**Kick-off: sprung, driven wheel hub for field robots**

A contract grower runs its own four-wheeled field robots and pays for every repair. It wants a sprung half axle with a driven hub and brake disc, supplied without wheel, motor or caliper. We expect to sell 200 a year. Build cost should stay under €650.

**Loads and duty**
- Each wheel carries 150 kg and should rise 5 to 12 mm under it, from hanging free.
- Peaks of 3 kN upward with 1.5 kN sideways at the ground leave no permanent set.
- At least 30 mm of wheel lift before anything hard meets.
- 140 N m of drive; 300 N m of braking in either direction at rated load.
- 10,000 km, a twentieth of it in skid turns, in mud and rain, with hose washing.

**Room**
- 10 kg at most.
- The wheel's mounting face stands at least 95 mm outside the chassis side. Nothing reaches more than 210 mm inboard of that side.

**It must fit**
- Chassis: flat underside, six M10 holes in two rows 80 mm apart, pitch 77.5 mm, first pair 14 mm from the side.
- Wheel: 500 mm tyre centred on the mounting face, 4 × 100 mm, M12 × 1.5 cone-seat bolts.
- Drive: gearmotor on the chassis, telescopic joint shaft 40 mm across, yoke with a keyed 20 mm bore 50 mm long, held by an M6 screw.
- Caliper: made for a 210 × 3.5 mm disc; two M8 bolts 65 mm apart on a line 83 mm from the wheel axis, bolting face 15.25 mm inboard of the disc's centre.

The grower's workshop must be able to change bearings, seals, disc and drive parts without cutting or welding.

We have lathes, machining centres, press brakes, grinders, laser, saws, welding and coating. Suppliers cast, forge, mould, extrude, print, harden and plate.

## Design

## What the ground does to the pivot

A trailing arm carries the wheel. I start with 70 mm, hanging 45° below level, and work out the torque at its pivot:

- Rated load, arm risen 9°: 1.5 kN × 70 mm × cos 36° = 85 N m.
- Peak, risen 16°: 3 kN × 70 mm × cos 29° = 184 N m.
- Braking: 300 N m at a 250 mm tyre radius is 1.2 kN at the ground. With the arm risen 27°, 1.2 kN × 272 mm + 1.5 kN × 67 mm = 425 N m.

Braking, not weight, sizes the spring. It must be soft at 85 N m and stiffen strongly after that.

## A spring that fits in 210 mm

| Option | At the brief's limits | Verdict |
|---|---|---|
| Steel torsion bar | For 85 N m at 9° over 210 mm it is 11 mm thick; 400 N m of braking puts about 1,500 MPa in it | Fails |
| Coil spring and pivot bushes | Peak moment of 0.7 kN m over 180 mm loads the inner bush with 4 kN and the outer one with 7 kN, in mud, with grease and seals to maintain | More repairs |
| Rubber cords between square bar and square tube | Spring, bearing and end stop in one; stiffens as it turns; nothing slides | Chosen |

A 30 mm square bar sits at 45° in a tube 44 mm square inside. Each corner pocket holds a circle of 13.3 mm. A 16 mm cord is therefore squeezed by a sixth. The bar's rounded corners reach 19.1 mm from the axis and the walls stand at 22 mm, so a centred bar turns without touching.

The cords are 185 mm long. I estimate 9° at 85 N m, 27° at 425 N m and 35° at 640 N m, and that friction holds the bar against 10 kN along the tube. A torque rig must confirm all of this.

## An arm long enough for the drive to pass

The joint shaft runs beside the tube, whose corners reach 33.3 mm from the pivot. With a 70 mm arm the gap is 70 − 33.3 − 20 = 16.7 mm. A 50 mm arm would put the joint 3 mm into the tube. A longer one adds torque from the wheel load.

At 3 kN with 1.5 kN outward, the arm's waist sees 530 N m of twist and 360 N m of bending. On a section of 69 × 15 mm that is 119 and 140 MPa, together about 250 MPa. A 12 mm arm would see some 380 MPa and yield. The bar sees 718 N m where the cords begin; over 3,310 mm³ that is 217 MPa.

## Bearings round a keyed bore

A one-piece driven spindle would tie a worn stub to the whole hub. I use a hollow spindle in the bearings and a separate keyed shaft inside it that carries torque alone.

The 20 mm bore with its keyway reaches 13.1 mm from the axis, at the keyway's corners. A 25 mm bearing seat has a radius of only 12.5 mm. A 35 mm seat leaves 4.4 mm of metal there.

Two taper roller bearings 32007 X, back to back, have pressure centres 38 mm apart. The outboard one carries 3 kN × 77/38 + 1.5 kN × 250/38 = 16 kN, against a static rating of 54 kN. Ball bearings of 35 × 62 mm hold about 10 kN and would dent.

A self-locking nut clamps cones, spacer and two labyrinth rings with about 25 kN. A lip seal at each end runs on a ring's sleeve, behind the ring's rim.

## Torque in, braking out

Drive torque puts 14 kN on the key: 14,000/(39 × 2.5) = 144 MPa. The shaft keeps 16.5 mm under its key seat, where 140 N m gives 159 MPa of shear. S355 yields in shear near 200 MPa, too close for a notched part, so the shaft is 42CrMo4.

Braking passes through four M8 screws on a 50 mm radius, 1.5 kN each. The caliper bracket stands square to the arm, pointing up and away from the pivot.

In a skid turn at rated load, with a grip of 0.8, the weld between spindle and flange bends to and fro: 1.2 kN × 250 mm over π × 24² × 6.4 mm³ gives ±26 MPa. It gets a 4 mm groove under a 5 mm fillet for that throat of 6.4 mm.

## Pieces for 200 a year

A cast arm with housing needs a pattern and core box, and every bore still has to be machined. The cost aim decides for welded laser blanks and turned bar.

| Pieces | Material | Process | What it asks of the shape |
|---|---|---|---|
| Mounting plate, caliper bracket | S355 | Laser | Flat, all features through |
| Swing arm | S355 | Laser, sockets milled | Flat, bevels for welds |
| Axle tube | S460MH | Sawn hollow section, rear milled | Stock 50 × 50 × 3 |
| Torsion bar | S355 | Sawn bright square bar, ends turned | Constant section |
| Cords (4) | Natural rubber, 80 Shore A | Cut from extruded cord | Plain round |
| Tube plug | PA12 | Powder printing | Snap barbs without a mould |
| Bearing housing | S355 | Turned, bored after welding | Stock in the bore |
| Flange, spindle | S355 | Turned, welded, trued together | Stock on running faces |
| Brake disc | Stainless 420 | Laser, hardened, ground | Flat |
| Drive shaft | 42CrMo4 | Turned, milled, ground | Relief at shoulders |
| Spacer | S355 | Turned, faced to fit | Parallel ends |
| Labyrinth rings (2), shaft washer | 11SMnPb30 | Turned, zinc plated | Simple rings |

Bearings, seals, lock nut, circlip, keys, bolts and screws are bought. The module has no wiring. The caliper's hose or cable is the vehicle's and needs slack for the swing: 37 mm up and 19 mm down.

## Building and repairing it

1. Weld plate to tube. Weld bar and housing to the arm and the bracket to the housing, then bore the bearing seats.
2. Press the cords onto the bar in a die, freeze them, slide all into the tube, let them thaw and snap in the plug.
3. Press and weld spindle to flange; machine disc seat and bearing seat in one chucking. Screw on the disc, then fit the first labyrinth ring and the circlip.
4. Fit the outboard bearing and seal, press the hub through, then add spacer, inboard bearing, seal, ring and nut.
5. Draw in the drive shaft with its washer and screw.

For repair, the shaft comes out first, then the nut. A slide-hammer puller on the wheel bolts draws the hub. Spare bearings come as a pair with a spacer that we have already faced to them and to the shoulder width and seat diameters recorded for that housing and spindle, as tighter seats add preload; this costs us five measurements per module and makes the spares dearer. Four seats and the four bearing rings on them, each diameter known to 0.002 mm, shift the preload by up to 8 × 0.7 × 0.001/tan 17° = 0.018 mm, as about 0.7 of a fit reaches the raceway; the widths of shoulder, two bearings and spacer add 0.003 mm each. Together that is 0.030 mm, all of the preload we set, so a hub without end play isn't shown yet: a larger preload has to be worked out before release.

## Check against the brief

| Target | Verdict |
|---|---|
| 5–12 mm at 150 kg | To be tested; 10 mm estimated, 8 mm from the swing and 2 mm from the bar's tilt in the rubber |
| 3 kN with 1.5 kN sideways, no set | To be tested; by calculation the bar sees 217 of 345 MPa, the arm 250 of 355 MPa and the outboard bearing 16 of 54 kN, the tube wall is estimated at 205 of 460 MPa |
| 30 mm of lift | Not shown: the swing gives 37 mm at 35°, and 3 kN alone uses 16 mm, but with 1.5 kN outward the bar tilts some 1.8°, which takes 3.0 of the 3.4 mm to the tube's mouth. How far it also sinks in the rubber must be worked out, and the bar slimmed if it touches |
| 140 N m drive | Met: key 144 of 335 MPa; shaft 159 MPa in shear, of some 430 for 42CrMo4, quenched and tempered |
| 300 N m braking | To be tested; 370 MPa estimated in the tube, where S460MH yields at 460 MPa |
| 10,000 km | To be tested; skid turns are 320,000 wheel turns, the hub weld is estimated at 600,000 |
| Mud and washing | To be tested; first the labyrinth rings' soft, zinc-plated sleeves must be hardened and ground, as lip seals ask for 55 HRC where dirt reaches them |
| 10 kg | Met: under 9 kg, estimated |
| Wheel face 95 mm out | Met: 108.5 mm |
| 210 mm inboard | Met: 187 mm |
| Chassis, wheel, yoke, caliper | Met: slots at 80 × 77.5 mm, first pair 14 mm from the side; 4 × 100 mm, M12 × 1.5; keyed stub 20 × 50 mm, M6; ears 65 mm apart at 83 mm, 15.25 mm inboard of the disc's centre |
| Repair without cutting or welding | Met: spare bearings come with their spacer faced to fit; seals, disc and drive parts need no fitting |
| €650 | Not costed, quotes are needed before release; served by stock sections, laser blanks, bought bearings and no moulds |

Weak spots, of which I accept the last two:

- Full braking is estimated to put 330 MPa in the tube's walls, and 370 MPa where the plate's weld begins. S355 would yield at 355 MPa, so the tube is of S460MH, where 370/460 MPa is 80% of yield. This is the first thing to test: before release the tube must stand full braking on the rig. It costs more than one of S355, and a supplier has to be found for 50 × 50 × 3 mm.
- Cord diameter is critical. At 17 mm the spring would be some 70% stiffer by estimate, and even walls of S460MH could yield under full braking. This stays open: the rig must show the thickest cord that the tube stands, and the cord's drawing must set that limit.
- The disc sits behind the flange, so changing it means drawing the hub and renewing the outboard seal.
- New cords need the die and liquid nitrogen.

design.py (build123d, millimetres) builds the pieces and their assembly, and ends with product, the parts list, where each made piece names the folder of its shop programs. Its other words: bodies: what moves as one, the first standing still; joins: how the copies of a body hold; joints: a tree, each at 0 in the pose drawn; flexible: thin and springy; order: each copy with the way it comes from, and how far; show: about six seconds of the product at work; stands: false if it is held, hung or bolted down; mounted: what a wall, door or bench holds; flexes: a piece that bends as the hinge; bends: pressed aside as the other moves; part_of: the larger machine; carries: the load of its use; yearly: how many are made in a year; spec: the ratings, loads, sizes and flows of such a product; tools: tool points with their payload; tolerances: datums, sizes and fits that matter, by piece.

FILE: design.py
"""Wheel hub module for a field robot: a rubber torsion half axle with a keyed live hub and a brake disc."""

from math import asin, cos, degrees, radians, sin, sqrt, tan

from build123d import *


# Every piece but the mounting plate, whose z is up, has its z along the axle, toward the wheel. A station (_AT) is measured that way from the tube's mouth.

# Axes: the arm swings on its rubber, and the wheel turns freely or by the vehicle's drive
ARM_LENGTH = 70
ARM_DROOP = 45  # below level, unloaded
REBOUND, BUMP = 35, 35  # the stiffening rubber ends the travel, and no metal meets

# Edges
LEAD_IN = 0.5
EDGE = 0.3
RUN_OUT_W, RUN_OUT_DEPTH = 1.5, 0.3  # relief at a shoulder that a sharp bore or a grinding wheel meets

# Tube and mounting plate
TUBE, TUBE_WALL, TUBE_R, TUBE_LENGTH = 50, 3, 5, 205
TUBE_INSIDE, TUBE_INSIDE_R = TUBE - 2 * TUBE_WALL, TUBE_R - TUBE_WALL
PLATE_LENGTH, PLATE_WIDTH, PLATE_T, PLATE_R, PLATE_SETBACK = 183, 100, 4, 4.5, 18
MOUNT_ROWS, MOUNT_PITCH, MOUNT_SLOT_W, MOUNT_SLOT_L = 80, 77.5, 11, 15  # for M10 chassis bolts
PLATE_SEAM = 5  # leg of the fillet weld along each side of the tube

# Tube plug, which snaps into a groove and stops on the step of its milled seat; sizes from the tube's rear end
SEAT, SEAT_R = 45.2, 3.5
PLUG_DEPTH, PLUG_FLOOR, PLUG_WALL, PLUG_PLAY, PLUG_FLOAT = 12, 2, 1.2, 0.4, 0.3
CATCH_FROM, CATCH_W, CATCH_DEPTH, CATCH_R = 8.5, 3, 0.8, 9
BARB_LENGTH, BARB_HEIGHT, BARB_LAND, SLIT_LENGTH, SLIT_W = 8, 0.8, 0.5, 34, 1.5
DRAIN_W, DRAIN_H, PRY_CHAMFER = 8, 4, 0.8

# Four cords of 80 Shore A are the spring, the bearing and the end stop of the swing
# Either way they give 85 N m at 9 degrees (1.5 kN), 185 at 16 (3 kN), 425 at 27 (1.5 kN and full braking) and 640 at 35.
# They press on the bar with 29 kN, and so hold it against 10 kN along the tube; 1.5 kN tilts it by half a degree.
CORD_D, CORD_AT, CORD_LENGTH = 16, -5, 185

# Swing arm and torsion bar
ARM_AT, ARM_T, ARM_PIVOT_D, ARM_WHEEL_D = 6.5, 15, 60, 82
SEAM = 3  # the bar's end stands so far proud, in a fillet weld of this leg
WELD_GROOVE = 3  # bevel under the welds of bar and housing
WELD_PLAY, CUT_PLAY = 0.2, 0.4  # in milled and in laser-cut holes
BAR, BAR_R = 30, 5
BAR_TAIL_AT, BAR_TAIL_D = -192, 28  # outside this face a cone leads into the tube
ARM_FACE_AT = ARM_AT + ARM_T
BAR_END_AT = ARM_FACE_AT + SEAM
CORD_CIRCLE = (BAR + TUBE_INSIDE) / 2 / (1 + sin(radians(45)))  # equally far from the bar's flat and two walls

# Wheel bearings: two taper rollers 32007 X back to back (C0 54 kN; 3 kN with 1.5 kN sideways asks 16), packed with grease
BEARING_BORE, BEARING_D, BEARING_W, CUP_W, BEARING_R = 35, 62, 18, 14, 1
RACE_D, RACE_ANGLE, CONE_FRONT_D, CONE_BACK_D = 50.5, 17, 41, 49
INBOARD_AT, SHOULDER_W, SHOULDER_D = 28.5, 8, 55  # the cups stand on the two faces of the housing's shoulder
OUTBOARD_AT = INBOARD_AT + SHOULDER_W

# Lip seals DIN 3760 AS, each on the sleeve of a labyrinth ring whose rim shields it, and the GUK lock nut
SEAL_BORE, SEAL_W, SEAL_GAP, SEAL_TIGHT, LIP_TIGHT = 45, 7, 1, 0.2, 0.4
RING_RIM_D, RING_T, RING_GAP, SLIP = 64, 2, 1, 0.1
RING_LENGTH = SEAL_GAP + SEAL_W + RING_GAP + RING_T
NUT_D, NUT_T, NUT_PITCH, NUT_SLOT_W, NUT_SLOT_DEPTH = 53, 11, 1.5, 6, 3

# Bearing housing and caliper bracket
HOUSING_D = ARM_WHEEL_D
HOUSING_END_D, HOUSING_FLAT = 72, 35  # the flat clocks the housing in the arm and the bracket on the housing
HOUSING_BORE, HOUSING_MOUTH = BEARING_D - 0.035, 0.8  # P7, with a lead-in at each end
HOUSING_BACK_AT, HOUSING_FRONT_AT = INBOARD_AT - BEARING_W - SEAL_GAP - SEAL_W, OUTBOARD_AT + BEARING_W + SEAL_GAP + SEAL_W
BRACKET_AT, BRACKET_T, BRACKET_HUB_D = 46, 5, HOUSING_D  # for 300 N m of braking
EAR_REACH, EAR_SPAN, EAR_D = 83, 65, 21
EAR_HOLE, NOTCH_BOTTOM = 8.5, 68.5  # for an M8 caliper

# Wheel flange with its lobed disc carrier
WHEEL_FACE_AT, FLANGE_D, FLANGE_T, FLANGE_R, CARRIER_T = 90.5, 128, 10, 1, 12.5
BOLT_CIRCLE, BOLTS, BOLT_D, BOLT_PITCH, BOLT_SINK_D = 100, 4, 12, 1.5, 13.5  # 4 x 100 wheel, M12 x 1.5
DISC_SCREW_D, DISC_SCREW_PITCH, DISC_SCREW_ANGLE = 8, 1.25, 45
LOBES, LOBE_R = 2 * BOLTS, 9.5
SCALLOP_R, SPIGOT_D, SPIGOT_T, SPIGOT_PLAY = 14, 76, 3, 0.05
RECESS_D, RECESS_FLOOR_D, WEB_T = 70, 58, 17  # room for the weld behind the flange
HUB_GROOVE, HUB_SEAM = 4, 5  # that weld bends as the wheel turns: it fills a groove so deep, under a fillet of this leg
DISC_FACE_AT = WHEEL_FACE_AT - FLANGE_T - CARRIER_T

# Hollow hub spindle
BOSS_D, HUB_BORE, KEYWAY_ANGLE = 38, 20, 135
KEY_W, KEYWAY_DEPTH = 6, 2.8  # DIN 6885 for a 20 H7 bore
BOSS_TIGHT, SPINDLE_COLLAR_D, SPINDLE_BACK_AT = 0.045, 44, -13.5
BOSS_LENGTH, HUB_ROOT_D = WEB_T - HUB_GROOVE, SPINDLE_COLLAR_D + 2 * WELD_PLAY
SEAT_TIGHT = 0.015  # m5, as the cones turn under the load; the nut clamps them with 25 kN
RELIEF_D, RELIEF_AT, SMALL_CLIP_AT = 27, 10, 64
CLIP_20 = dict(bore=20, groove=21, width=1.1, t=1, back=2.3, lug=4.1, eye=2)  # DIN 472
UNDERCUT_D, UNDERCUT_W, UNDERCUT_AT, THREAD_LEAD_IN = 32.7, 3, 1, 1
SPINDLE_COLLAR_AT = OUTBOARD_AT + BEARING_W + RING_LENGTH
NUT_AT = INBOARD_AT - BEARING_W - RING_LENGTH

# Drive shaft. The vehicle's motor stands on its chassis and drives through a telescopic double cardan shaft, DIN 808, 40 across,
# whose yoke sits on the stub (20 k6 x 50, DIN 748) and is held by a screw in its end (M6, DIN 332 D)
SHAFT_END_AT, SHAFT_D, STUB_AT, STUB_LENGTH, STUB_TIGHT = 63.5, 25, -16.5, 50, 0.01
SHAFT_TIGHT = 0.003  # j6 in the spindle, whose bore the cones close by 0.006
KEY_LENGTH, KEY_SEAT_W, KEY_SEAT_DEPTH, KEY_MARGIN = 45, KEY_W - 0.02, 3.5, 2.5  # P9 seats, DIN 6885
SHAFT_THREAD, SHAFT_PITCH, SHAFT_THREAD_DEPTH, SHAFT_DRILL_DEPTH = 6, 1, 16, 21
SHAFT_WASHER_D, SHAFT_WASHER_T, SHAFT_WASHER_HOLE = 19.6, 3, 6.4  # on the circlip; its screw (3 N m) draws the shaft to its shoulder
SHAFT_WASHER_AT, SHAFT_TAIL_AT = SMALL_CLIP_AT + CLIP_20["t"], STUB_AT - STUB_LENGTH
KEYS_AT = (SHAFT_END_AT - KEY_MARGIN - KEY_LENGTH / 2, SHAFT_TAIL_AT + KEY_MARGIN + KEY_LENGTH / 2)

# Brake disc
DISC_D, DISC_T = 210, 3.5
DROPS, DROP_OUTER, DROP_OUTER_R, DROP_INNER, DROP_INNER_R, DROP_LEAN = 32, 97, 3.5, 84.5, 2.5, 3
BAND_D, DISC_LOBE_R, SPOKE_OUTSIDE, SPOKE_INSIDE, WINDOW_R, TRIANGLE_R = 141, 10.5, 33, 26, 2, 3
TRIANGLE_BASE, DISC_SCREW_HOLE, DISC_BOLT_HOLE = 48, 8.5, 13

# Wheel bolts with a 60 degree cone seat
BOLT_AF, BOLT_HEX_LENGTH, BOLT_NECK_D, BOLT_HEAD_LENGTH, BOLT_STANDS = 19, 10, 10, 21.5, 46.5
BOLT_RECESS_D, BOLT_RECESS_DEPTH, BOLT_TURNS = 10, 5, (30, 0, 30, 0)
BOLT_LENGTH = 30  # only started until a rim is fitted; then it fills the flange and clears the caliper bracket by 5
BOLT_RIDGE_PITCH, BOLT_RIDGE_DEPTH, BOLT_RIDGES = 3, 0.5, 8  # every second turn of the free thread
BOLT_PLAIN_AT, BOLT_TIP_AT = -BOLT_HEAD_LENGTH - BOLT_RIDGES * BOLT_RIDGE_PITCH, -BOLT_HEAD_LENGTH - BOLT_LENGTH

# Screws, set with thread locker
DISC_SCREW = dict(d=DISC_SCREW_D, length=16, head_d=14, head_t=4.4, socket=5, button=True)
SHAFT_SCREW = dict(d=SHAFT_THREAD, length=16, head_d=10, head_t=6, socket=5, button=False)

UP = (Align.CENTER, Align.CENTER, Align.MIN)
DOWN = (Align.CENTER, Align.CENTER, Align.MAX)


def polar(radius, angle):
    return radius * cos(radians(angle)), radius * sin(radians(angle))


def broken(corners):
    """A half section from its corners (r, z) or (r, z, chamfer)."""
    points = []
    for before, corner, after in zip(corners[-1:] + corners[:-1], corners, corners[1:] + corners[:1]):
        here = Vector(*corner[:2])
        if len(corner) == 2:
            points.append(here)
        else:
            points += [here + (Vector(*other[:2]) - here).normalized() * corner[2] for other in (before, after)]
    return [(p.X, p.Y) for p in points]


def half_section(corners):
    with BuildSketch(Plane.XZ) as section:
        Polygon(*broken(corners), align=None)
    return section.sketch


def ring_section(bore, outside, length, edge=EDGE):
    return half_section([(bore / 2, 0, edge), (outside / 2, 0, edge), (outside / 2, length, edge), (bore / 2, length, edge)])


def run_out(radius, shoulder):
    """Half section of the relief groove under a shoulder."""
    return half_section([(radius - RUN_OUT_DEPTH, shoulder), (radius + 1, shoulder), (radius + 1, shoulder - RUN_OUT_W), (radius - RUN_OUT_DEPTH, shoulder - RUN_OUT_W)])


def tapped_hole(thread, pitch, depth, drilled):
    """Half section of a blind tapped hole that goes from z = 0 toward +z."""
    core = (thread - pitch) / 2
    return half_section([(0, 0), (thread / 2, 0), (thread / 2, depth), (core, depth), (core, drilled), (0, drilled + core * tan(radians(20)))])


def clocked_hole(play):
    """The hole for an end of the housing, with its flat toward -x."""
    with BuildSketch() as hole:
        Circle((HOUSING_END_D + play) / 2)
        with Locations((-HOUSING_FLAT - play / 2, 0)):
            Rectangle(HOUSING_END_D, HOUSING_END_D, align=(Align.MAX, Align.CENTER), mode=Mode.SUBTRACT)
    return hole.sketch


# Frame


def make_mounting_plate():
    with BuildPart() as plate:
        with BuildSketch():
            RectangleRounded(PLATE_WIDTH, PLATE_LENGTH, PLATE_R)
            with GridLocations(MOUNT_ROWS, MOUNT_PITCH, 2, 3):
                SlotOverall(MOUNT_SLOT_L, MOUNT_SLOT_W, rotation=90, mode=Mode.SUBTRACT)
        extrude(amount=PLATE_T)
    return plate.part


def make_axle_tube():
    with BuildPart() as tube:
        with BuildSketch():
            RectangleRounded(TUBE, TUBE, TUBE_R)
            RectangleRounded(TUBE_INSIDE, TUBE_INSIDE, TUBE_INSIDE_R, mode=Mode.SUBTRACT)
        extrude(amount=-TUBE_LENGTH)
        with BuildSketch(Plane.XY.offset(-TUBE_LENGTH)):
            RectangleRounded(SEAT, SEAT, SEAT_R)
        extrude(amount=PLUG_DEPTH, mode=Mode.SUBTRACT)
        rear, mouth = (tube.faces().filter_by(Plane.XY).sort_by(Axis.Z)[k].inner_wires()[0] for k in (0, -1))
        chamfer(rear.edges() + mouth.edges(), LEAD_IN)
        with BuildSketch(Plane.XY.offset(CATCH_FROM - TUBE_LENGTH)):
            RectangleRounded(SEAT + 2 * CATCH_DEPTH, SEAT + 2 * CATCH_DEPTH, CATCH_R)
        extrude(amount=CATCH_W, mode=Mode.SUBTRACT)
    return tube.part


def make_plate_seam():
    """The weld between the plate's underside and the tube's round corner, about the tube's axis."""
    with BuildPart() as seam:
        with BuildSketch():
            Polygon((TUBE / 2 - TUBE_R, TUBE / 2), (TUBE / 2, TUBE / 2 - PLATE_SEAM), (TUBE / 2 + PLATE_SEAM, TUBE / 2), align=None)
            RectangleRounded(TUBE, TUBE, TUBE_R, mode=Mode.SUBTRACT)
        extrude(amount=PLATE_LENGTH / 2, both=True)
    return seam.part


def make_rubber_cord():
    # Drawn round at its free diameter, though bar and tube squeeze it by a sixth into a blunt triangle
    with BuildPart() as cord:
        Cylinder(CORD_D / 2, CORD_LENGTH, align=DOWN)
    return cord.part


def make_tube_plug():
    """Two barbs on slit walls keep it in. Through the drain notch a screwdriver slides under the lower one; the upper one lets go by its 45 degree back."""
    side, ledge, wall_from = SEAT - PLUG_PLAY, CATCH_FROM + PLUG_FLOAT, PLUG_FLOOR + SLIT_W
    with BuildPart() as plug:
        with BuildSketch():
            RectangleRounded(side, side, SEAT_R)
        extrude(amount=PLUG_DEPTH)
        with BuildSketch(Plane.XY.offset(PLUG_FLOOR)):
            RectangleRounded(side - 2 * PLUG_WALL, side - 2 * PLUG_WALL, SEAT_R - PLUG_WALL)
        extrude(amount=PLUG_DEPTH, mode=Mode.SUBTRACT)
        with BuildSketch(Plane.YZ):
            for way, crest in ((-1, ledge), (1, ledge + BARB_HEIGHT)):
                root, tip = way * side / 2, way * (side / 2 + BARB_HEIGHT)
                Polygon(*[(root, ledge), (tip, crest), (tip, crest + BARB_LAND), (root, CATCH_FROM + CATCH_W)][::way], align=None)
        extrude(amount=BARB_LENGTH / 2, both=True)
        with Locations((0, 0, PLUG_FLOOR)):
            Box(SLIT_LENGTH, SEAT, SLIT_W, align=UP, mode=Mode.SUBTRACT)
        with Locations((0, -side / 2)):
            Box(DRAIN_W, 2 * DRAIN_H, PLUG_FLOOR, align=UP, mode=Mode.SUBTRACT)
        with BuildSketch(Plane.YZ):
            Polygon((-side / 2, wall_from), (PRY_CHAMFER - side / 2, wall_from), (-side / 2, wall_from + PRY_CHAMFER), align=None)
        extrude(amount=DRAIN_W / 2, both=True, mode=Mode.SUBTRACT)
    return plug.part


# Swinging link: x runs along the arm, from the pivot to the wheel


def make_torsion_bar():
    with BuildPart() as bar:
        with BuildSketch(Plane.XY.offset(BAR_TAIL_AT)):
            RectangleRounded(BAR, BAR, BAR_R)
        extrude(amount=BAR_END_AT - BAR_TAIL_AT)
        revolve(half_section([(BAR_TAIL_D / 2, BAR_TAIL_AT), (BAR, BAR_TAIL_AT), (BAR, BAR_TAIL_AT + BAR - BAR_TAIL_D / 2)]), Axis.Z, mode=Mode.SUBTRACT)
    return bar.part


def bar_socket(offset=0):
    """The hole for the bar, or an outline that lies so far outside it."""
    grown = WELD_PLAY / 2 + offset
    with BuildSketch() as socket:
        RectangleRounded(BAR + 2 * grown, BAR + 2 * grown, BAR_R + grown)
    return socket.sketch


def make_bar_seam():
    """The weld round the bar on either face of the arm (z = 0): it fills the groove and stands above it as a fillet, with a throat of 4.3."""
    with BuildPart() as seam:
        extrude(bar_socket(SEAM), amount=SEAM, taper=45)
        extrude(bar_socket(WELD_GROOVE), amount=-WELD_GROOVE, taper=45)
        with BuildSketch():
            RectangleRounded(BAR, BAR, BAR_R)
        extrude(amount=ARM_T, both=True, mode=Mode.SUBTRACT)
    return seam.part


def arm_outline():
    side = 90 + degrees(asin((ARM_WHEEL_D - ARM_PIVOT_D) / 2 / ARM_LENGTH))
    (ax, ay), (bx, by) = polar(ARM_PIVOT_D / 2, side), polar(ARM_WHEEL_D / 2, side)
    bx += ARM_LENGTH
    with BuildSketch() as outline:
        with BuildLine():
            ThreePointArc((ax, ay), (-ARM_PIVOT_D / 2, 0), (ax, -ay))
            Line((ax, -ay), (bx, -by))
            ThreePointArc((bx, -by), (ARM_LENGTH + ARM_WHEEL_D / 2, 0), (bx, by))
            Line((bx, by), (ax, ay))
        make_face()
    return outline.sketch


def make_swing_arm():
    with BuildPart() as arm:
        extrude(arm_outline(), amount=ARM_T)
        extrude(bar_socket(), amount=ARM_T, mode=Mode.SUBTRACT)
        extrude(Pos(ARM_LENGTH, 0) * clocked_hole(WELD_PLAY), amount=ARM_T, mode=Mode.SUBTRACT)
        back, front = (face.inner_wires().sort_by(Axis.X) for face in arm.faces().filter_by(Plane.XY).sort_by(Axis.Z))
        chamfer(back[0].edges() + front[0].edges(), WELD_GROOVE)
        chamfer(arm.faces().sort_by(Axis.Z)[-1].inner_wires().sort_by(Axis.X)[-1].edges(), LEAD_IN)
    return arm.part


def make_bearing_housing():
    """It ends short of the tube's mouth, so that it passes there however the rubber gives."""
    bore, shoulder, end, body = HOUSING_BORE / 2, SHOULDER_D / 2, HOUSING_END_D / 2, HOUSING_D / 2
    with BuildPart() as housing:
        revolve(half_section([(bore, HOUSING_BACK_AT, HOUSING_MOUTH), (end, HOUSING_BACK_AT, LEAD_IN), (end, ARM_FACE_AT), (body, ARM_FACE_AT, WELD_GROOVE),
                              (body, BRACKET_AT), (end, BRACKET_AT), (end, HOUSING_FRONT_AT, LEAD_IN), (bore, HOUSING_FRONT_AT, HOUSING_MOUTH),
                              (bore, OUTBOARD_AT), (shoulder, OUTBOARD_AT), (shoulder, INBOARD_AT), (bore, INBOARD_AT)]), Axis.Z)
        for start, stop in ((HOUSING_BACK_AT, ARM_FACE_AT), (BRACKET_AT, HOUSING_FRONT_AT)):
            with Locations((-HOUSING_FLAT, 0, start)):
                Box(end, HOUSING_D, stop - start, align=(Align.MAX, Align.CENTER, Align.MIN), mode=Mode.SUBTRACT)
    return housing.part


def make_caliper_bracket():
    """A fork that points along -y, square to the arm."""
    ear, hub, half = EAR_D / 2, BRACKET_HUB_D / 2, EAR_SPAN / 2
    centre = Vector(half, -EAR_REACH)
    flank = centre.normalized().rotate(Axis.Z, 90 - degrees(asin((hub - ear) / centre.length)))
    rise = EAR_REACH - NOTCH_BOTTOM
    notch_r = (half**2 + rise**2 - ear**2) / (2 * (rise + ear))
    inward = (Vector(0, -NOTCH_BOTTOM - notch_r) - centre).normalized()
    with BuildPart() as bracket:
        with BuildSketch():
            with BuildLine():
                RadiusArc((0, hub), flank * hub, hub)
                edge = Line(flank * hub, centre + flank * ear)
                tip = TangentArc(edge @ 1, centre + inward * ear, tangent=edge % 1)
                TangentArc(tip @ 1, (0, -NOTCH_BOTTOM), tangent=tip % 1)
                mirror(about=Plane.YZ)
            make_face()
            add(clocked_hole(CUT_PLAY), mode=Mode.SUBTRACT)
            with Locations((half, -EAR_REACH), (-half, -EAR_REACH)):
                Circle(EAR_HOLE / 2, mode=Mode.SUBTRACT)
        extrude(amount=BRACKET_T)
    return bracket.part


# Turning link


def carrier_outline():
    """Eight lobes on the bolt circle, with a scallop between each two."""
    half = radians(180 / LOBES)
    scallop = BOLT_CIRCLE / 2 * cos(half) + sqrt((LOBE_R + SCALLOP_R) ** 2 - (BOLT_CIRCLE / 2 * sin(half)) ** 2)
    lobe = Vector(BOLT_CIRCLE / 2, 0)
    touch = lobe + (Vector(*polar(scallop, 180 / LOBES)) - lobe).normalized() * LOBE_R
    with BuildSketch() as outline:
        with BuildLine():
            for k in range(LOBES):
                turn = lambda p, n=k: Vector(p).rotate(Axis.Z, n * 360 / LOBES)
                ThreePointArc(turn((touch.X, -touch.Y)), turn((BOLT_CIRCLE / 2 + LOBE_R, 0)), turn(touch))
                ThreePointArc(turn(touch), turn(polar(scallop - SCALLOP_R, 180 / LOBES)), turn((touch.X, -touch.Y), k + 1))
        make_face()
    return outline.sketch


def make_wheel_flange():
    """The wheel face is z = 0. Wheel face, disc seat and spigot are trued once the spindle is welded in."""
    seat, spigot = -FLANGE_T - CARRIER_T, (SPIGOT_D - SPIGOT_PLAY) / 2
    with BuildPart() as flange:
        revolve(half_section([(BOSS_D / 2, 0, EDGE), (FLANGE_D / 2, 0), (FLANGE_D / 2, -FLANGE_T), (spigot, -FLANGE_T),
                              (spigot, seat - SPIGOT_T, LEAD_IN), (RECESS_D / 2, seat - SPIGOT_T), (RECESS_FLOOR_D / 2, -WEB_T),
                              (HUB_ROOT_D / 2 + HUB_GROOVE, -WEB_T), (HUB_ROOT_D / 2, -BOSS_LENGTH), (BOSS_D / 2, -BOSS_LENGTH, LEAD_IN)]), Axis.Z)
        fillet(flange.edges().filter_by(GeomType.CIRCLE).group_by(SortBy.RADIUS)[-1], FLANGE_R)
        with BuildSketch(Plane.XY.offset(seat)):
            add(carrier_outline())
            Circle(spigot, mode=Mode.SUBTRACT)
        extrude(amount=CARRIER_T)
        revolve(run_out(spigot, seat), Axis.Z, mode=Mode.SUBTRACT)
        with PolarLocations(BOLT_CIRCLE / 2, BOLTS):
            CounterSinkHole(BOLT_D / 2, BOLT_SINK_D / 2, counter_sink_angle=90)
        with PolarLocations(BOLT_CIRCLE / 2, BOLTS, DISC_SCREW_ANGLE):
            Hole(DISC_SCREW_D / 2)
    return flange.part


def make_hub_spindle():
    """Its keyway points along +x."""
    bore, boss, collar, seat = HUB_BORE / 2, (BOSS_D + BOSS_TIGHT) / 2, SPINDLE_COLLAR_D / 2, (BEARING_BORE + SEAT_TIGHT) / 2
    web_at, undercut_top = WHEEL_FACE_AT - BOSS_LENGTH, UNDERCUT_AT + UNDERCUT_W
    with BuildPart() as spindle:
        revolve(half_section([(bore, WHEEL_FACE_AT, EDGE), (boss, WHEEL_FACE_AT, EDGE), (boss, web_at), (collar, web_at), (collar, SPINDLE_COLLAR_AT, EDGE),
                              (seat, SPINDLE_COLLAR_AT), (seat, undercut_top, EDGE),
                              (UNDERCUT_D / 2, undercut_top), (UNDERCUT_D / 2, UNDERCUT_AT), (BEARING_BORE / 2, UNDERCUT_AT),
                              (BEARING_BORE / 2, SPINDLE_BACK_AT, THREAD_LEAD_IN), (RELIEF_D / 2, SPINDLE_BACK_AT, LEAD_IN), (RELIEF_D / 2, RELIEF_AT),
                              (bore, RELIEF_AT, LEAD_IN)]), Axis.Z)
        revolve(run_out(seat, SPINDLE_COLLAR_AT), Axis.Z, mode=Mode.SUBTRACT)
        revolve(run_out(boss, web_at + RUN_OUT_W), Axis.Z, mode=Mode.SUBTRACT)
        with Locations((0, 0, SMALL_CLIP_AT + CLIP_20["t"])):
            Cylinder(CLIP_20["groove"] / 2, CLIP_20["width"], align=DOWN, mode=Mode.SUBTRACT)
        with BuildSketch(Plane.XY.offset(RELIEF_AT)):
            Rectangle(bore + KEYWAY_DEPTH, KEY_W, align=(Align.MIN, Align.CENTER))
        extrude(amount=WHEEL_FACE_AT - RELIEF_AT, mode=Mode.SUBTRACT)
    return spindle.part


def make_hub_seam():
    """The weld round the spindle's collar, in two passes, with a throat of 6.4; z = 0 is the floor of the flange's recess."""
    collar, root = SPINDLE_COLLAR_D / 2, HUB_ROOT_D / 2
    with BuildPart() as seam:
        revolve(half_section([(collar, -HUB_SEAM), (collar + HUB_SEAM, 0), (root + HUB_GROOVE, 0), (root, HUB_GROOVE), (collar, HUB_GROOVE)]), Axis.Z)
    return seam.part


def drop_slot():
    """A cooling slot of the friction band, wide end outward."""
    outer, inner = Vector(DROP_OUTER, 0), Vector(*polar(DROP_INNER, -DROP_LEAN))
    along = (outer - inner).normalized()
    flare = 90 + degrees(asin((DROP_OUTER_R - DROP_INNER_R) / (outer - inner).length))
    left, right = along.rotate(Axis.Z, flare), along.rotate(Axis.Z, -flare)
    with BuildSketch() as drop:
        with BuildLine():
            ThreePointArc(outer + right * DROP_OUTER_R, outer + along * DROP_OUTER_R, outer + left * DROP_OUTER_R)
            Line(outer + left * DROP_OUTER_R, inner + left * DROP_INNER_R)
            ThreePointArc(inner + left * DROP_INNER_R, inner - along * DROP_INNER_R, inner + right * DROP_INNER_R)
            Line(inner + right * DROP_INNER_R, outer + right * DROP_OUTER_R)
        make_face()
    return drop.sketch


def disc_window():
    """The opening between the friction band, two spokes and a bolt lobe."""
    with BuildSketch() as window:
        with Locations((SPOKE_OUTSIDE * sqrt(2), 0)):
            Rectangle(BAND_D, BAND_D, rotation=-45, align=(Align.MIN, Align.MIN))
        Circle(BAND_D / 2, mode=Mode.INTERSECT)
        with Locations((BOLT_CIRCLE / 2, 0)):
            Circle(DISC_LOBE_R, mode=Mode.SUBTRACT)
        fillet([v for v in window.vertices() if abs(v.Y) > 1], WINDOW_R)
    return window.sketch


def disc_triangle():
    """The opening between two spokes that meet at the band."""
    apex = SPOKE_INSIDE / sin(radians(180 / LOBES))
    half = (apex - TRIANGLE_BASE) * tan(radians(180 / LOBES))
    with BuildSketch() as triangle:
        Polygon((TRIANGLE_BASE, -half), (apex, 0), (TRIANGLE_BASE, half), align=None)
        fillet(triangle.vertices(), TRIANGLE_R)
    return triangle.sketch


def make_brake_disc():
    drop, window, triangle = drop_slot(), disc_window(), disc_triangle()
    with BuildPart() as disc:
        with BuildSketch():
            Circle(DISC_D / 2)
            Circle(SPIGOT_D / 2, mode=Mode.SUBTRACT)
            with PolarLocations(0, DROPS):
                add(drop, mode=Mode.SUBTRACT)
            with PolarLocations(0, LOBES):
                add(window, mode=Mode.SUBTRACT)
            with PolarLocations(0, LOBES, 180 / LOBES):
                add(triangle, mode=Mode.SUBTRACT)
            with PolarLocations(BOLT_CIRCLE / 2, BOLTS):
                Circle(DISC_BOLT_HOLE / 2, mode=Mode.SUBTRACT)
            with PolarLocations(BOLT_CIRCLE / 2, BOLTS, DISC_SCREW_ANGLE):
                Circle(DISC_SCREW_HOLE / 2, mode=Mode.SUBTRACT)
        extrude(amount=DISC_T)
    return disc.part


def make_labyrinth_ring():
    """z = 0 bears on the bearing's inner ring; the lip seal runs on its sleeve."""
    bore, sleeve, rim, back = (BEARING_BORE + SLIP) / 2, SEAL_BORE / 2, RING_RIM_D / 2, RING_LENGTH - RING_T
    with BuildPart() as ring:
        revolve(half_section([(bore, 0, EDGE), (sleeve, 0, SEAL_GAP), (sleeve, back), (rim, back), (rim, RING_LENGTH, EDGE), (bore, RING_LENGTH, LEAD_IN)]), Axis.Z)
    return ring.part


def make_bearing_spacer():
    """Faced to suit its pair of bearings, for 0.03 of preload once the cones are pressed on: the hub has no end play."""
    with BuildPart() as spacer:
        revolve(ring_section(BEARING_BORE + SLIP, CONE_FRONT_D, SHOULDER_W), Axis.Z)
    return spacer.part


def make_drive_shaft():
    """Its key seats face +x."""
    end, middle, stub = (HUB_BORE + SHAFT_TIGHT) / 2, SHAFT_D / 2, (HUB_BORE + STUB_TIGHT) / 2
    hole = tapped_hole(SHAFT_THREAD, SHAFT_PITCH, SHAFT_THREAD_DEPTH, SHAFT_DRILL_DEPTH)
    with BuildPart() as shaft:
        revolve(half_section([(0, SHAFT_END_AT), (end, SHAFT_END_AT, LEAD_IN), (end, RELIEF_AT), (middle, RELIEF_AT, EDGE), (middle, STUB_AT, EDGE),
                              (stub, STUB_AT), (stub, SHAFT_TAIL_AT, LEAD_IN), (0, SHAFT_TAIL_AT)]), Axis.Z)
        for radius, shoulder in ((end, RELIEF_AT + RUN_OUT_W), (stub, STUB_AT)):
            revolve(run_out(radius, shoulder), Axis.Z, mode=Mode.SUBTRACT)
        for place in (Pos(0, 0, SHAFT_END_AT) * Rot(0, 180, 0), Pos(0, 0, SHAFT_TAIL_AT)):
            revolve(place * hole, Axis.Z, mode=Mode.SUBTRACT)
        with BuildSketch(Plane.YZ.offset(HUB_BORE / 2 - KEY_SEAT_DEPTH)):
            with Locations(*[(0, at) for at in KEYS_AT]):
                SlotOverall(KEY_LENGTH, KEY_SEAT_W, rotation=90)
        extrude(amount=KEY_W, mode=Mode.SUBTRACT)
    return shaft.part


def make_shaft_washer():
    with BuildPart() as washer:
        revolve(ring_section(SHAFT_WASHER_HOLE, SHAFT_WASHER_D, SHAFT_WASHER_T), Axis.Z)
    return washer.part


# Bought parts


def raceway(z):
    """The radius of the cup's raceway, z from its back."""
    return RACE_D / 2 + z * tan(radians(RACE_ANGLE))


def make_bearing_inner_ring():
    """The cone with its rollers and cage; z = 0 is its small end."""
    bore, front, back = BEARING_BORE / 2, CONE_FRONT_D / 2, CONE_BACK_D / 2
    with BuildPart() as ring:
        revolve(half_section([(bore, 0, EDGE), (front, 0), (front, LEAD_IN), (raceway(LEAD_IN) - SLIP, LEAD_IN), (raceway(CUP_W) - SLIP, CUP_W),
                              (back, BEARING_W - BEARING_R), (back, BEARING_W), (bore, BEARING_W, BEARING_R)]), Axis.Z)
    return ring.part


def make_bearing_outer_ring():
    """The cup; z = 0 is its back."""
    with BuildPart() as ring:
        revolve(half_section([(raceway(0), 0), (BEARING_D / 2, 0, BEARING_R), (BEARING_D / 2, CUP_W, EDGE), (raceway(CUP_W), CUP_W)]), Axis.Z)
    return ring.part


def make_hub_seal():
    """z = 0 is the outer face, with the dust lip; it is pressed in flush with the housing's end."""
    case, lip, skin = (BEARING_D + SEAL_TIGHT) / 2, (SEAL_BORE - LIP_TIGHT) / 2, SEAL_W / 4
    with BuildPart() as seal:
        revolve(half_section([(lip, 0), (case, 0), (case, SEAL_W, LEAD_IN), (case - skin, SEAL_W), (case - skin, skin), (lip + 2 * skin, skin),
                              (lip + 2 * skin, SEAL_W - 1), (lip + 1, SEAL_W - 1), (lip, SEAL_W - 2), (lip + 1, skin)]), Axis.Z)
    return seal.part


def circlip(bore, groove, width, t, back, lug, eye):
    """DIN 472, as it sits in its groove, open toward +x."""
    with BuildPart() as clip:
        with BuildSketch():
            Circle(groove / 2)
            with Locations((back / 4, 0)):
                Circle(groove / 2 - back * 3 / 4, mode=Mode.SUBTRACT)
            with Locations(*[polar(groove / 2 - lug / 2 - EDGE, side * degrees(2.2 * lug / bore)) for side in (1, -1)]):
                Circle(lug / 2)
                Circle(eye / 2, mode=Mode.SUBTRACT)
            Polygon((0, 0), polar(groove, -degrees(1.6 * lug / bore)), polar(groove, degrees(1.6 * lug / bore)), align=None, mode=Mode.SUBTRACT)
        extrude(amount=t)
    return clip.part


def make_shaft_circlip():
    return circlip(**CLIP_20)


def make_lock_nut():
    with BuildPart() as nut:
        revolve(half_section([(BEARING_BORE / 2, 0), (NUT_D / 2, 0, 2), (NUT_D / 2, -NUT_T, 2), (BEARING_BORE / 2, -NUT_T)]), Axis.Z)
        with PolarLocations(NUT_D / 2, 4):
            Box(2 * NUT_SLOT_DEPTH, NUT_SLOT_W, NUT_T, align=DOWN, mode=Mode.SUBTRACT)
    return nut.part


def make_parallel_key():
    with BuildPart() as key:
        with BuildSketch(Plane.YZ):
            SlotOverall(KEY_LENGTH, KEY_W, rotation=90)
        extrude(amount=KEY_W)
    return key.part


def make_wheel_bolt():
    """z = 0 is the top of the head."""
    corner, shank, neck = BOLT_AF / sqrt(3), BOLT_D / 2, BOLT_NECK_D / 2
    cone_end = BOLT_HEX_LENGTH + (corner - neck) / tan(radians(30))
    root = shank - BOLT_RIDGE_DEPTH
    with BuildPart() as bolt:
        with BuildSketch(Plane.XZ):
            with BuildLine():
                Polyline((root, BOLT_PLAIN_AT), (shank, BOLT_PLAIN_AT - BOLT_RIDGE_DEPTH), (shank, BOLT_TIP_AT + 1), (shank - 1, BOLT_TIP_AT), (0, BOLT_TIP_AT),
                         (0, -BOLT_RECESS_DEPTH - BOLT_RECESS_D / 2 * tan(radians(31))), (BOLT_RECESS_D / 2, -BOLT_RECESS_DEPTH), (BOLT_RECESS_D / 2, 0),
                         (corner, 0), (corner, -BOLT_HEX_LENGTH), (neck, -cone_end), (neck, -BOLT_HEAD_LENGTH), (root, -BOLT_HEAD_LENGTH))
                for k in range(BOLT_RIDGES):
                    z = -BOLT_HEAD_LENGTH - k * BOLT_RIDGE_PITCH
                    ThreePointArc((root, z), (shank, z - BOLT_RIDGE_PITCH / 2), (root, z - BOLT_RIDGE_PITCH))
            make_face()
        revolve(axis=Axis.Z)
        with BuildSketch():
            RegularPolygon(BOLT_AF / 2, 6, major_radius=False)
        extrude(amount=BOLT_TIP_AT, mode=Mode.INTERSECT)
    return bolt.part


def socket_screw(d, length, head_d, head_t, socket, button):
    """ISO 4762, or ISO 7380 with a button head."""
    top = [(head_d / 2, head_t * 0.15), (head_d * 0.45, head_t * 0.4), (d * 0.36, head_t)] if button else [(head_d / 2, head_t, d / 12)]
    with BuildPart() as screw:
        revolve(half_section([(0, -length), (d / 2, -length, 0.6), (d / 2, 0), (head_d / 2, 0), *top, (0, head_t)]), Axis.Z)
        with BuildSketch(Plane.XY.offset(head_t)):
            RegularPolygon(socket / 2, 6, major_radius=False)
        extrude(amount=-head_t * 0.55, mode=Mode.SUBTRACT)
    return screw.part


def make_disc_screw():
    return socket_screw(**DISC_SCREW)


def make_shaft_screw():
    return socket_screw(**SHAFT_SCREW)


# Where the links stand
WHEEL = Vector(-ARM_LENGTH * cos(radians(ARM_DROOP)), 0, DISC_D / 2)
PIVOT = Vector(0, 0, WHEEL.Z + ARM_LENGTH * sin(radians(ARM_DROOP)))
ALONG_ARM = 180 + ARM_DROOP
FLIP = Rot(180, 0, 0)


def on_tube(station, turn=0):
    return Pos(PIVOT) * Rot(90, 0, 0) * Pos(0, 0, station) * Rot(0, 0, turn)


def on_hub(station, turn=0):
    return Pos(WHEEL) * Rot(90, 0, 0) * Pos(0, 0, station) * Rot(0, 0, turn)


if __name__ == "__main__":
    cord, plate_seam, bar_seam = make_rubber_cord(), make_plate_seam(), make_bar_seam()
    inner_ring, outer_ring, seal = make_bearing_inner_ring(), make_bearing_outer_ring(), make_hub_seal()
    labyrinth, key, wheel_bolt, disc_screw = make_labyrinth_ring(), make_parallel_key(), make_wheel_bolt(), make_disc_screw()
    assembly = Compound(children=[
        Pos(PIVOT + (0, PLATE_SETBACK + PLATE_LENGTH / 2, TUBE / 2)) * make_mounting_plate(),  # Mounting plate-1
        on_tube(0) * make_axle_tube(),  # Axle tube-1
        *[on_tube(-PLATE_SETBACK - PLATE_LENGTH / 2) * Rot(0, turn, 0) * plate_seam for turn in (0, 180)],  # Plate seam
        *[on_tube(CORD_AT, 45 + 90 * k) * Pos(CORD_CIRCLE, 0) * cord for k in range(4)],  # Rubber cord
        on_tube(-TUBE_LENGTH) * make_tube_plug(),  # Tube plug-1
        on_tube(0, ALONG_ARM) * make_torsion_bar(),  # Torsion bar-1
        on_tube(ARM_AT, ALONG_ARM) * make_swing_arm(),  # Swing arm-1
        on_tube(ARM_FACE_AT, ALONG_ARM) * bar_seam,  # Bar seam-1
        on_tube(ARM_AT, ALONG_ARM) * FLIP * bar_seam,  # Bar seam-2
        on_hub(0, ALONG_ARM) * make_bearing_housing(),  # Bearing housing-1
        on_hub(BRACKET_AT, ALONG_ARM) * make_caliper_bracket(),  # Caliper bracket-1
        *[place * outer_ring for place in (on_hub(OUTBOARD_AT), on_hub(INBOARD_AT) * FLIP)],  # Bearing outer ring
        *[place * inner_ring for place in (on_hub(OUTBOARD_AT), on_hub(INBOARD_AT) * FLIP)],  # Bearing inner ring
        *[place * seal for place in (on_hub(HOUSING_FRONT_AT) * FLIP, on_hub(HOUSING_BACK_AT))],  # Hub seal
        on_hub(WHEEL_FACE_AT) * make_wheel_flange(),  # Wheel flange-1
        on_hub(0, KEYWAY_ANGLE) * make_hub_spindle(),  # Hub spindle-1
        on_hub(WHEEL_FACE_AT - WEB_T) * make_hub_seam(),  # Hub seam-1
        on_hub(DISC_FACE_AT - DISC_T) * make_brake_disc(),  # Brake disc-1
        *[on_hub(DISC_FACE_AT - DISC_T, DISC_SCREW_ANGLE + 90 * k) * Pos(BOLT_CIRCLE / 2, 0) * FLIP * disc_screw for k in range(BOLTS)],  # Disc screw
        *[on_hub(WHEEL_FACE_AT + BOLT_STANDS) * Pos(*polar(BOLT_CIRCLE / 2, 90 * k)) * Rot(0, 0, turn) * wheel_bolt for k, turn in enumerate(BOLT_TURNS)],  # Wheel bolt
        on_hub(OUTBOARD_AT + BEARING_W) * labyrinth,  # Labyrinth ring-1
        on_hub(INBOARD_AT - BEARING_W) * FLIP * labyrinth,  # Labyrinth ring-2
        on_hub(INBOARD_AT) * make_bearing_spacer(),  # Bearing spacer-1
        on_hub(NUT_AT) * make_lock_nut(),  # Lock nut-1
        on_hub(0, KEYWAY_ANGLE) * make_drive_shaft(),  # Drive shaft-1
        *[on_hub(at, KEYWAY_ANGLE) * Pos(HUB_BORE / 2 - KEY_SEAT_DEPTH, 0) * key for at in KEYS_AT],  # Parallel key
        on_hub(SMALL_CLIP_AT, KEYWAY_ANGLE) * make_shaft_circlip(),  # Shaft circlip-1
        on_hub(SHAFT_WASHER_AT) * make_shaft_washer(),  # Shaft washer-1
        on_hub(SHAFT_WASHER_AT + SHAFT_WASHER_T) * make_shaft_screw(),  # Shaft screw-1
    ])

S355, BLACK = "structural steel S355", "#262626 paint"
WELD_METAL = {"bought": "MAG filler wire ISO 14341-A G3Si1, as laid", "material": S355, "finish": BLACK}
OUT, IN, ABOVE = [0, -1, 0], [0, 1, 0], [0, 0, 1]


def copies(name, count):
    return [f"{name}-{k + 1}" for k in range(count)]


def thread(male, d, pitch, start, stop, x=0, y=0):
    return {"male": male, "d": d, "pitch": pitch, "from": [x, y, start], "to": [x, y, stop]}


def put(names, way, travel):
    return {"put": names if isinstance(names, list) else [names], "from": way, "travel": travel}


product = {
    "name": "Wheel hub module on a rubber torsion half axle",
    "yearly": 200,
    "part_of": "field robot",
    "stands": False,
    "mounted": ["Mounting plate-1"],
    "pieces": {
        "Mounting plate": {"folder": "mounting_plate", "material": S355, "finish": BLACK},
        "Axle tube": {"folder": "axle_tube", "material": "structural steel S460MH", "finish": BLACK},  # full braking asks 370 MPa
        "Rubber cord": {"folder": "rubber_cord", "material": "rubber NR", "finish": "black rubber"},
        "Tube plug": {"folder": "tube_plug", "material": "PA12", "finish": "black plastic"},
        "Torsion bar": {"folder": "torsion_bar", "material": S355, "finish": BLACK},
        "Swing arm": {"folder": "swing_arm", "material": S355, "finish": BLACK},
        "Bearing housing": {"folder": "bearing_housing", "material": S355, "finish": BLACK},
        "Caliper bracket": {"folder": "caliper_bracket", "material": S355, "finish": BLACK},
        "Wheel flange": {"folder": "wheel_flange", "material": S355, "finish": BLACK},
        "Hub spindle": {"folder": "hub_spindle", "material": S355, "finish": BLACK},
        "Brake disc": {"folder": "brake_disc", "material": "stainless steel 420", "finish": "stainless steel"},
        "Labyrinth ring": {"folder": "labyrinth_ring", "material": "free-cutting steel 11SMnPb30", "finish": "zinc steel"},
        "Bearing spacer": {"folder": "bearing_spacer", "material": S355, "finish": "blackened steel"},
        "Drive shaft": {"folder": "drive_shaft", "material": "alloy steel 42CrMo4", "finish": "blackened steel"},
        "Shaft washer": {"folder": "shaft_washer", "material": "free-cutting steel 11SMnPb30", "finish": "zinc steel"},
        # Weld metal, which the welder lays from wire; it is drawn along the plate, and round bar and spindle
        "Plate seam": WELD_METAL,
        "Bar seam": WELD_METAL,
        "Hub seam": WELD_METAL,
        "Bearing inner ring": {"bought": "taper roller bearing 32007 X 35x62x18", "material": "bearing steel 100Cr6", "finish": "steel", "grams": 150},
        "Bearing outer ring": {"bought": "taper roller bearing 32007 X 35x62x18", "material": "bearing steel 100Cr6", "finish": "steel", "grams": 75},
        "Hub seal": {"bought": "rotary shaft seal DIN 3760 AS 45x62x7", "material": "rubber NBR", "finish": "black rubber", "grams": 20},
        "Shaft circlip": {"bought": "internal circlip DIN 472 20x1", "material": "spring steel", "finish": "blackened steel", "flexible": True},
        "Lock nut": {"bought": "self-locking shaft nut GUK M35x1.5", "material": "steel C45", "finish": "zinc steel",
                     "threads": [thread(False, BEARING_BORE, NUT_PITCH, 0, -NUT_T)]},
        "Parallel key": {"bought": "parallel key DIN 6885 A 6x6x45", "material": "steel C45", "finish": "steel"},
        "Wheel bolt": {"bought": "wheel bolt M12x1.5x30, 60 degree cone seat, 19 AF, class 10.9", "material": "bolt steel 23MnB4", "finish": "zinc steel",
                       "threads": [thread(True, BOLT_D, BOLT_PITCH, BOLT_PLAIN_AT, BOLT_TIP_AT)]},
        "Disc screw": {"bought": "ISO7380 M8x16"},
        "Shaft screw": {"bought": "ISO4762 M6x16"},
    },
    "bodies": {
        "frame": ["Mounting plate-1", "Axle tube-1", *copies("Plate seam", 2), *copies("Rubber cord", 4), "Tube plug-1"],
        "arm": ["Torsion bar-1", "Swing arm-1", *copies("Bar seam", 2), "Bearing housing-1", "Caliper bracket-1",
                *copies("Bearing outer ring", 2), *copies("Hub seal", 2)],
        "hub": ["Wheel flange-1", "Hub spindle-1", "Hub seam-1", "Brake disc-1", *copies("Disc screw", BOLTS), *copies("Wheel bolt", BOLTS), *copies("Bearing inner ring", 2),
                *copies("Labyrinth ring", 2), "Bearing spacer-1", "Lock nut-1", "Drive shaft-1", *copies("Parallel key", 2), "Shaft circlip-1",
                "Shaft washer-1", "Shaft screw-1"],
    },
    "joins": [
        # MAG welds: the plate along both sides of the tube, and the bar all round on both faces of the arm, in a jig that sets its place
        ["Mounting plate-1", "Axle tube-1", "weld"], *[[seam, "Axle tube-1", "weld"] for seam in copies("Plate seam", 2)],
        ["Torsion bar-1", "Swing arm-1", "weld"], *[[seam, "Torsion bar-1", "weld"] for seam in copies("Bar seam", 2)],
        # The housing in its groove and by a fillet of 3 behind the arm; the bracket by a fillet of 3.5; these beads are not drawn
        ["Bearing housing-1", "Swing arm-1", "weld"], ["Caliper bracket-1", "Bearing housing-1", "weld"],
        # The spindle is pressed into the flange up to its collar, and welded all round from behind
        ["Hub spindle-1", "Wheel flange-1", "weld"], ["Hub spindle-1", "Wheel flange-1", "press"], ["Hub seam-1", "Hub spindle-1", "weld"],
        *[[cord, "Axle tube-1", "press"] for cord in copies("Rubber cord", 4)],
        ["Tube plug-1", "Axle tube-1", "snap"],
        *[[ring, "Bearing housing-1", "press"] for ring in copies("Bearing outer ring", 2) + copies("Hub seal", 2)],
        *[[cone, "Hub spindle-1", "press"] for cone in copies("Bearing inner ring", 2)],
        *[[key, "Drive shaft-1", "press"] for key in copies("Parallel key", 2)],
        ["Shaft circlip-1", "Hub spindle-1", "snap"],
    ],
    "joints": [
        # The bar floats in the four cords, which roll and flex as it turns, and bring the arm back to rest; one is named for all
        {"name": "swing", "type": "hinge", "on": "frame", "moves": "arm", "at": list(PIVOT + (0, CORD_LENGTH / 2 - CORD_AT, 0)), "axis": IN, "range": [-REBOUND, BUMP],
         "flexes": "Rubber cord-3"},
        # The module is sold without motor and caliper, so it has no drive of its own
        {"name": "wheel", "type": "hinge", "on": "arm", "moves": "hub", "at": list(WHEEL + (0, -OUTBOARD_AT, 0)), "axis": IN},
    ],
    "bends": [[cord, "Torsion bar-1"] for cord in copies("Rubber cord", 4)],
    # The payload is this wheel's share of the vehicle, and comes up from the ground
    "tools": [{"on": "Wheel flange-1", "at": list(WHEEL + (0, -WHEEL_FACE_AT, 0)), "payload_kg": 150}],
    "carries": [{"on": ["Wheel flange-1"], "newtons": 1500, "way": ABOVE}],
    "order": [
        {"put": ["Axle tube-1"]},
        put("Mounting plate-1", ABOVE, 20),
        put("Plate seam-1", [1, 0, 0], 30),
        put("Plate seam-2", [-1, 0, 0], 30),
        {"group": "arm", "steps": [
            {"put": ["Swing arm-1"]},
            put("Torsion bar-1", IN, 30),
            put("Bar seam-1", OUT, 10),
            put("Bar seam-2", IN, 210),
            put("Bearing housing-1", OUT, 40),
            put("Caliper bracket-1", OUT, 20),
            # A die presses the cords onto the flats, where they are frozen; bar and cords slide into the tube as one, and thaw there
            *[put(cord, [cos(radians(45 + 90 * k)), 0, sin(radians(45 + 90 * k))], 20) for k, cord in enumerate(copies("Rubber cord", 4))]]},
        put("@arm", OUT, 200),
        put("Tube plug-1", IN, 20),
        {"group": "hub", "steps": [
            {"put": ["Wheel flange-1"]},
            put("Hub spindle-1", IN, 40),
            put("Hub seam-1", IN, 100),
            put("Brake disc-1", IN, 110),
            put(copies("Disc screw", BOLTS), IN, 30),
            put("Labyrinth ring-1", IN, 100),
            put("Shaft circlip-1", OUT, 40)]},
        {"group": "shaft", "steps": [
            {"put": ["Drive shaft-1"]},
            put(copies("Parallel key", 2), [cos(radians(KEYWAY_ANGLE)), 0, sin(radians(KEYWAY_ANGLE))], 15)]},
        # Each cup is pressed to its shoulder by its own rim before its cone is laid in; the two are listed as one step
        put(["Bearing outer ring-1", "Bearing inner ring-1"], OUT, 30),
        put("Hub seal-1", OUT, 15),
        put("@hub", OUT, 90),
        put("Bearing spacer-1", IN, 55),
        put(["Bearing outer ring-2", "Bearing inner ring-2"], IN, 50),
        put("Hub seal-2", IN, 30),
        put("Labyrinth ring-2", IN, 30),
        put("Lock nut-1", IN, 20),
        put("@shaft", IN, 85),
        put("Shaft washer-1", OUT, 35),
        put("Shaft screw-1", OUT, 50),
        put(copies("Wheel bolt", BOLTS), OUT, 20),
    ],
    "show": [
        {"move": {"wheel": 360}, "seconds": 1.5, "steady": True},
        {"move": {"wheel": 600, "swing": BUMP - 5}, "seconds": 1, "steady": True},
        {"move": {"wheel": 840, "swing": -REBOUND / 2}, "seconds": 1, "steady": True},
        {"move": {"wheel": 1080, "swing": BUMP / 2}, "seconds": 1, "steady": True},
        {"move": {"wheel": 1440, "swing": 0}, "seconds": 1.5},
    ],
    "tolerances": {
        "Hub spindle": {"features": [{"at": [(BEARING_BORE + SEAT_TIGHT) / 2, 0, OUTBOARD_AT], "size": [-0.006, 0.005]}]},  # 35 m5
        "Drive shaft": {"features": [{"at": [0, (HUB_BORE + SHAFT_TIGHT) / 2, KEYS_AT[0]], "size": [-0.007, 0.006]}]},  # 20 j6
    },
    "spec": {
        "grams": 8000,
        "mates": [["Wheel flange-1", "PCD 100"]],
        "loads": [{"on": "Wheel flange-1", "newtons": 3000, "way": ABOVE}, {"on": "Wheel flange-1", "newtons": 1500, "way": OUT},
                  {"joint": "wheel", "newton_metres": 140}],
    },
}
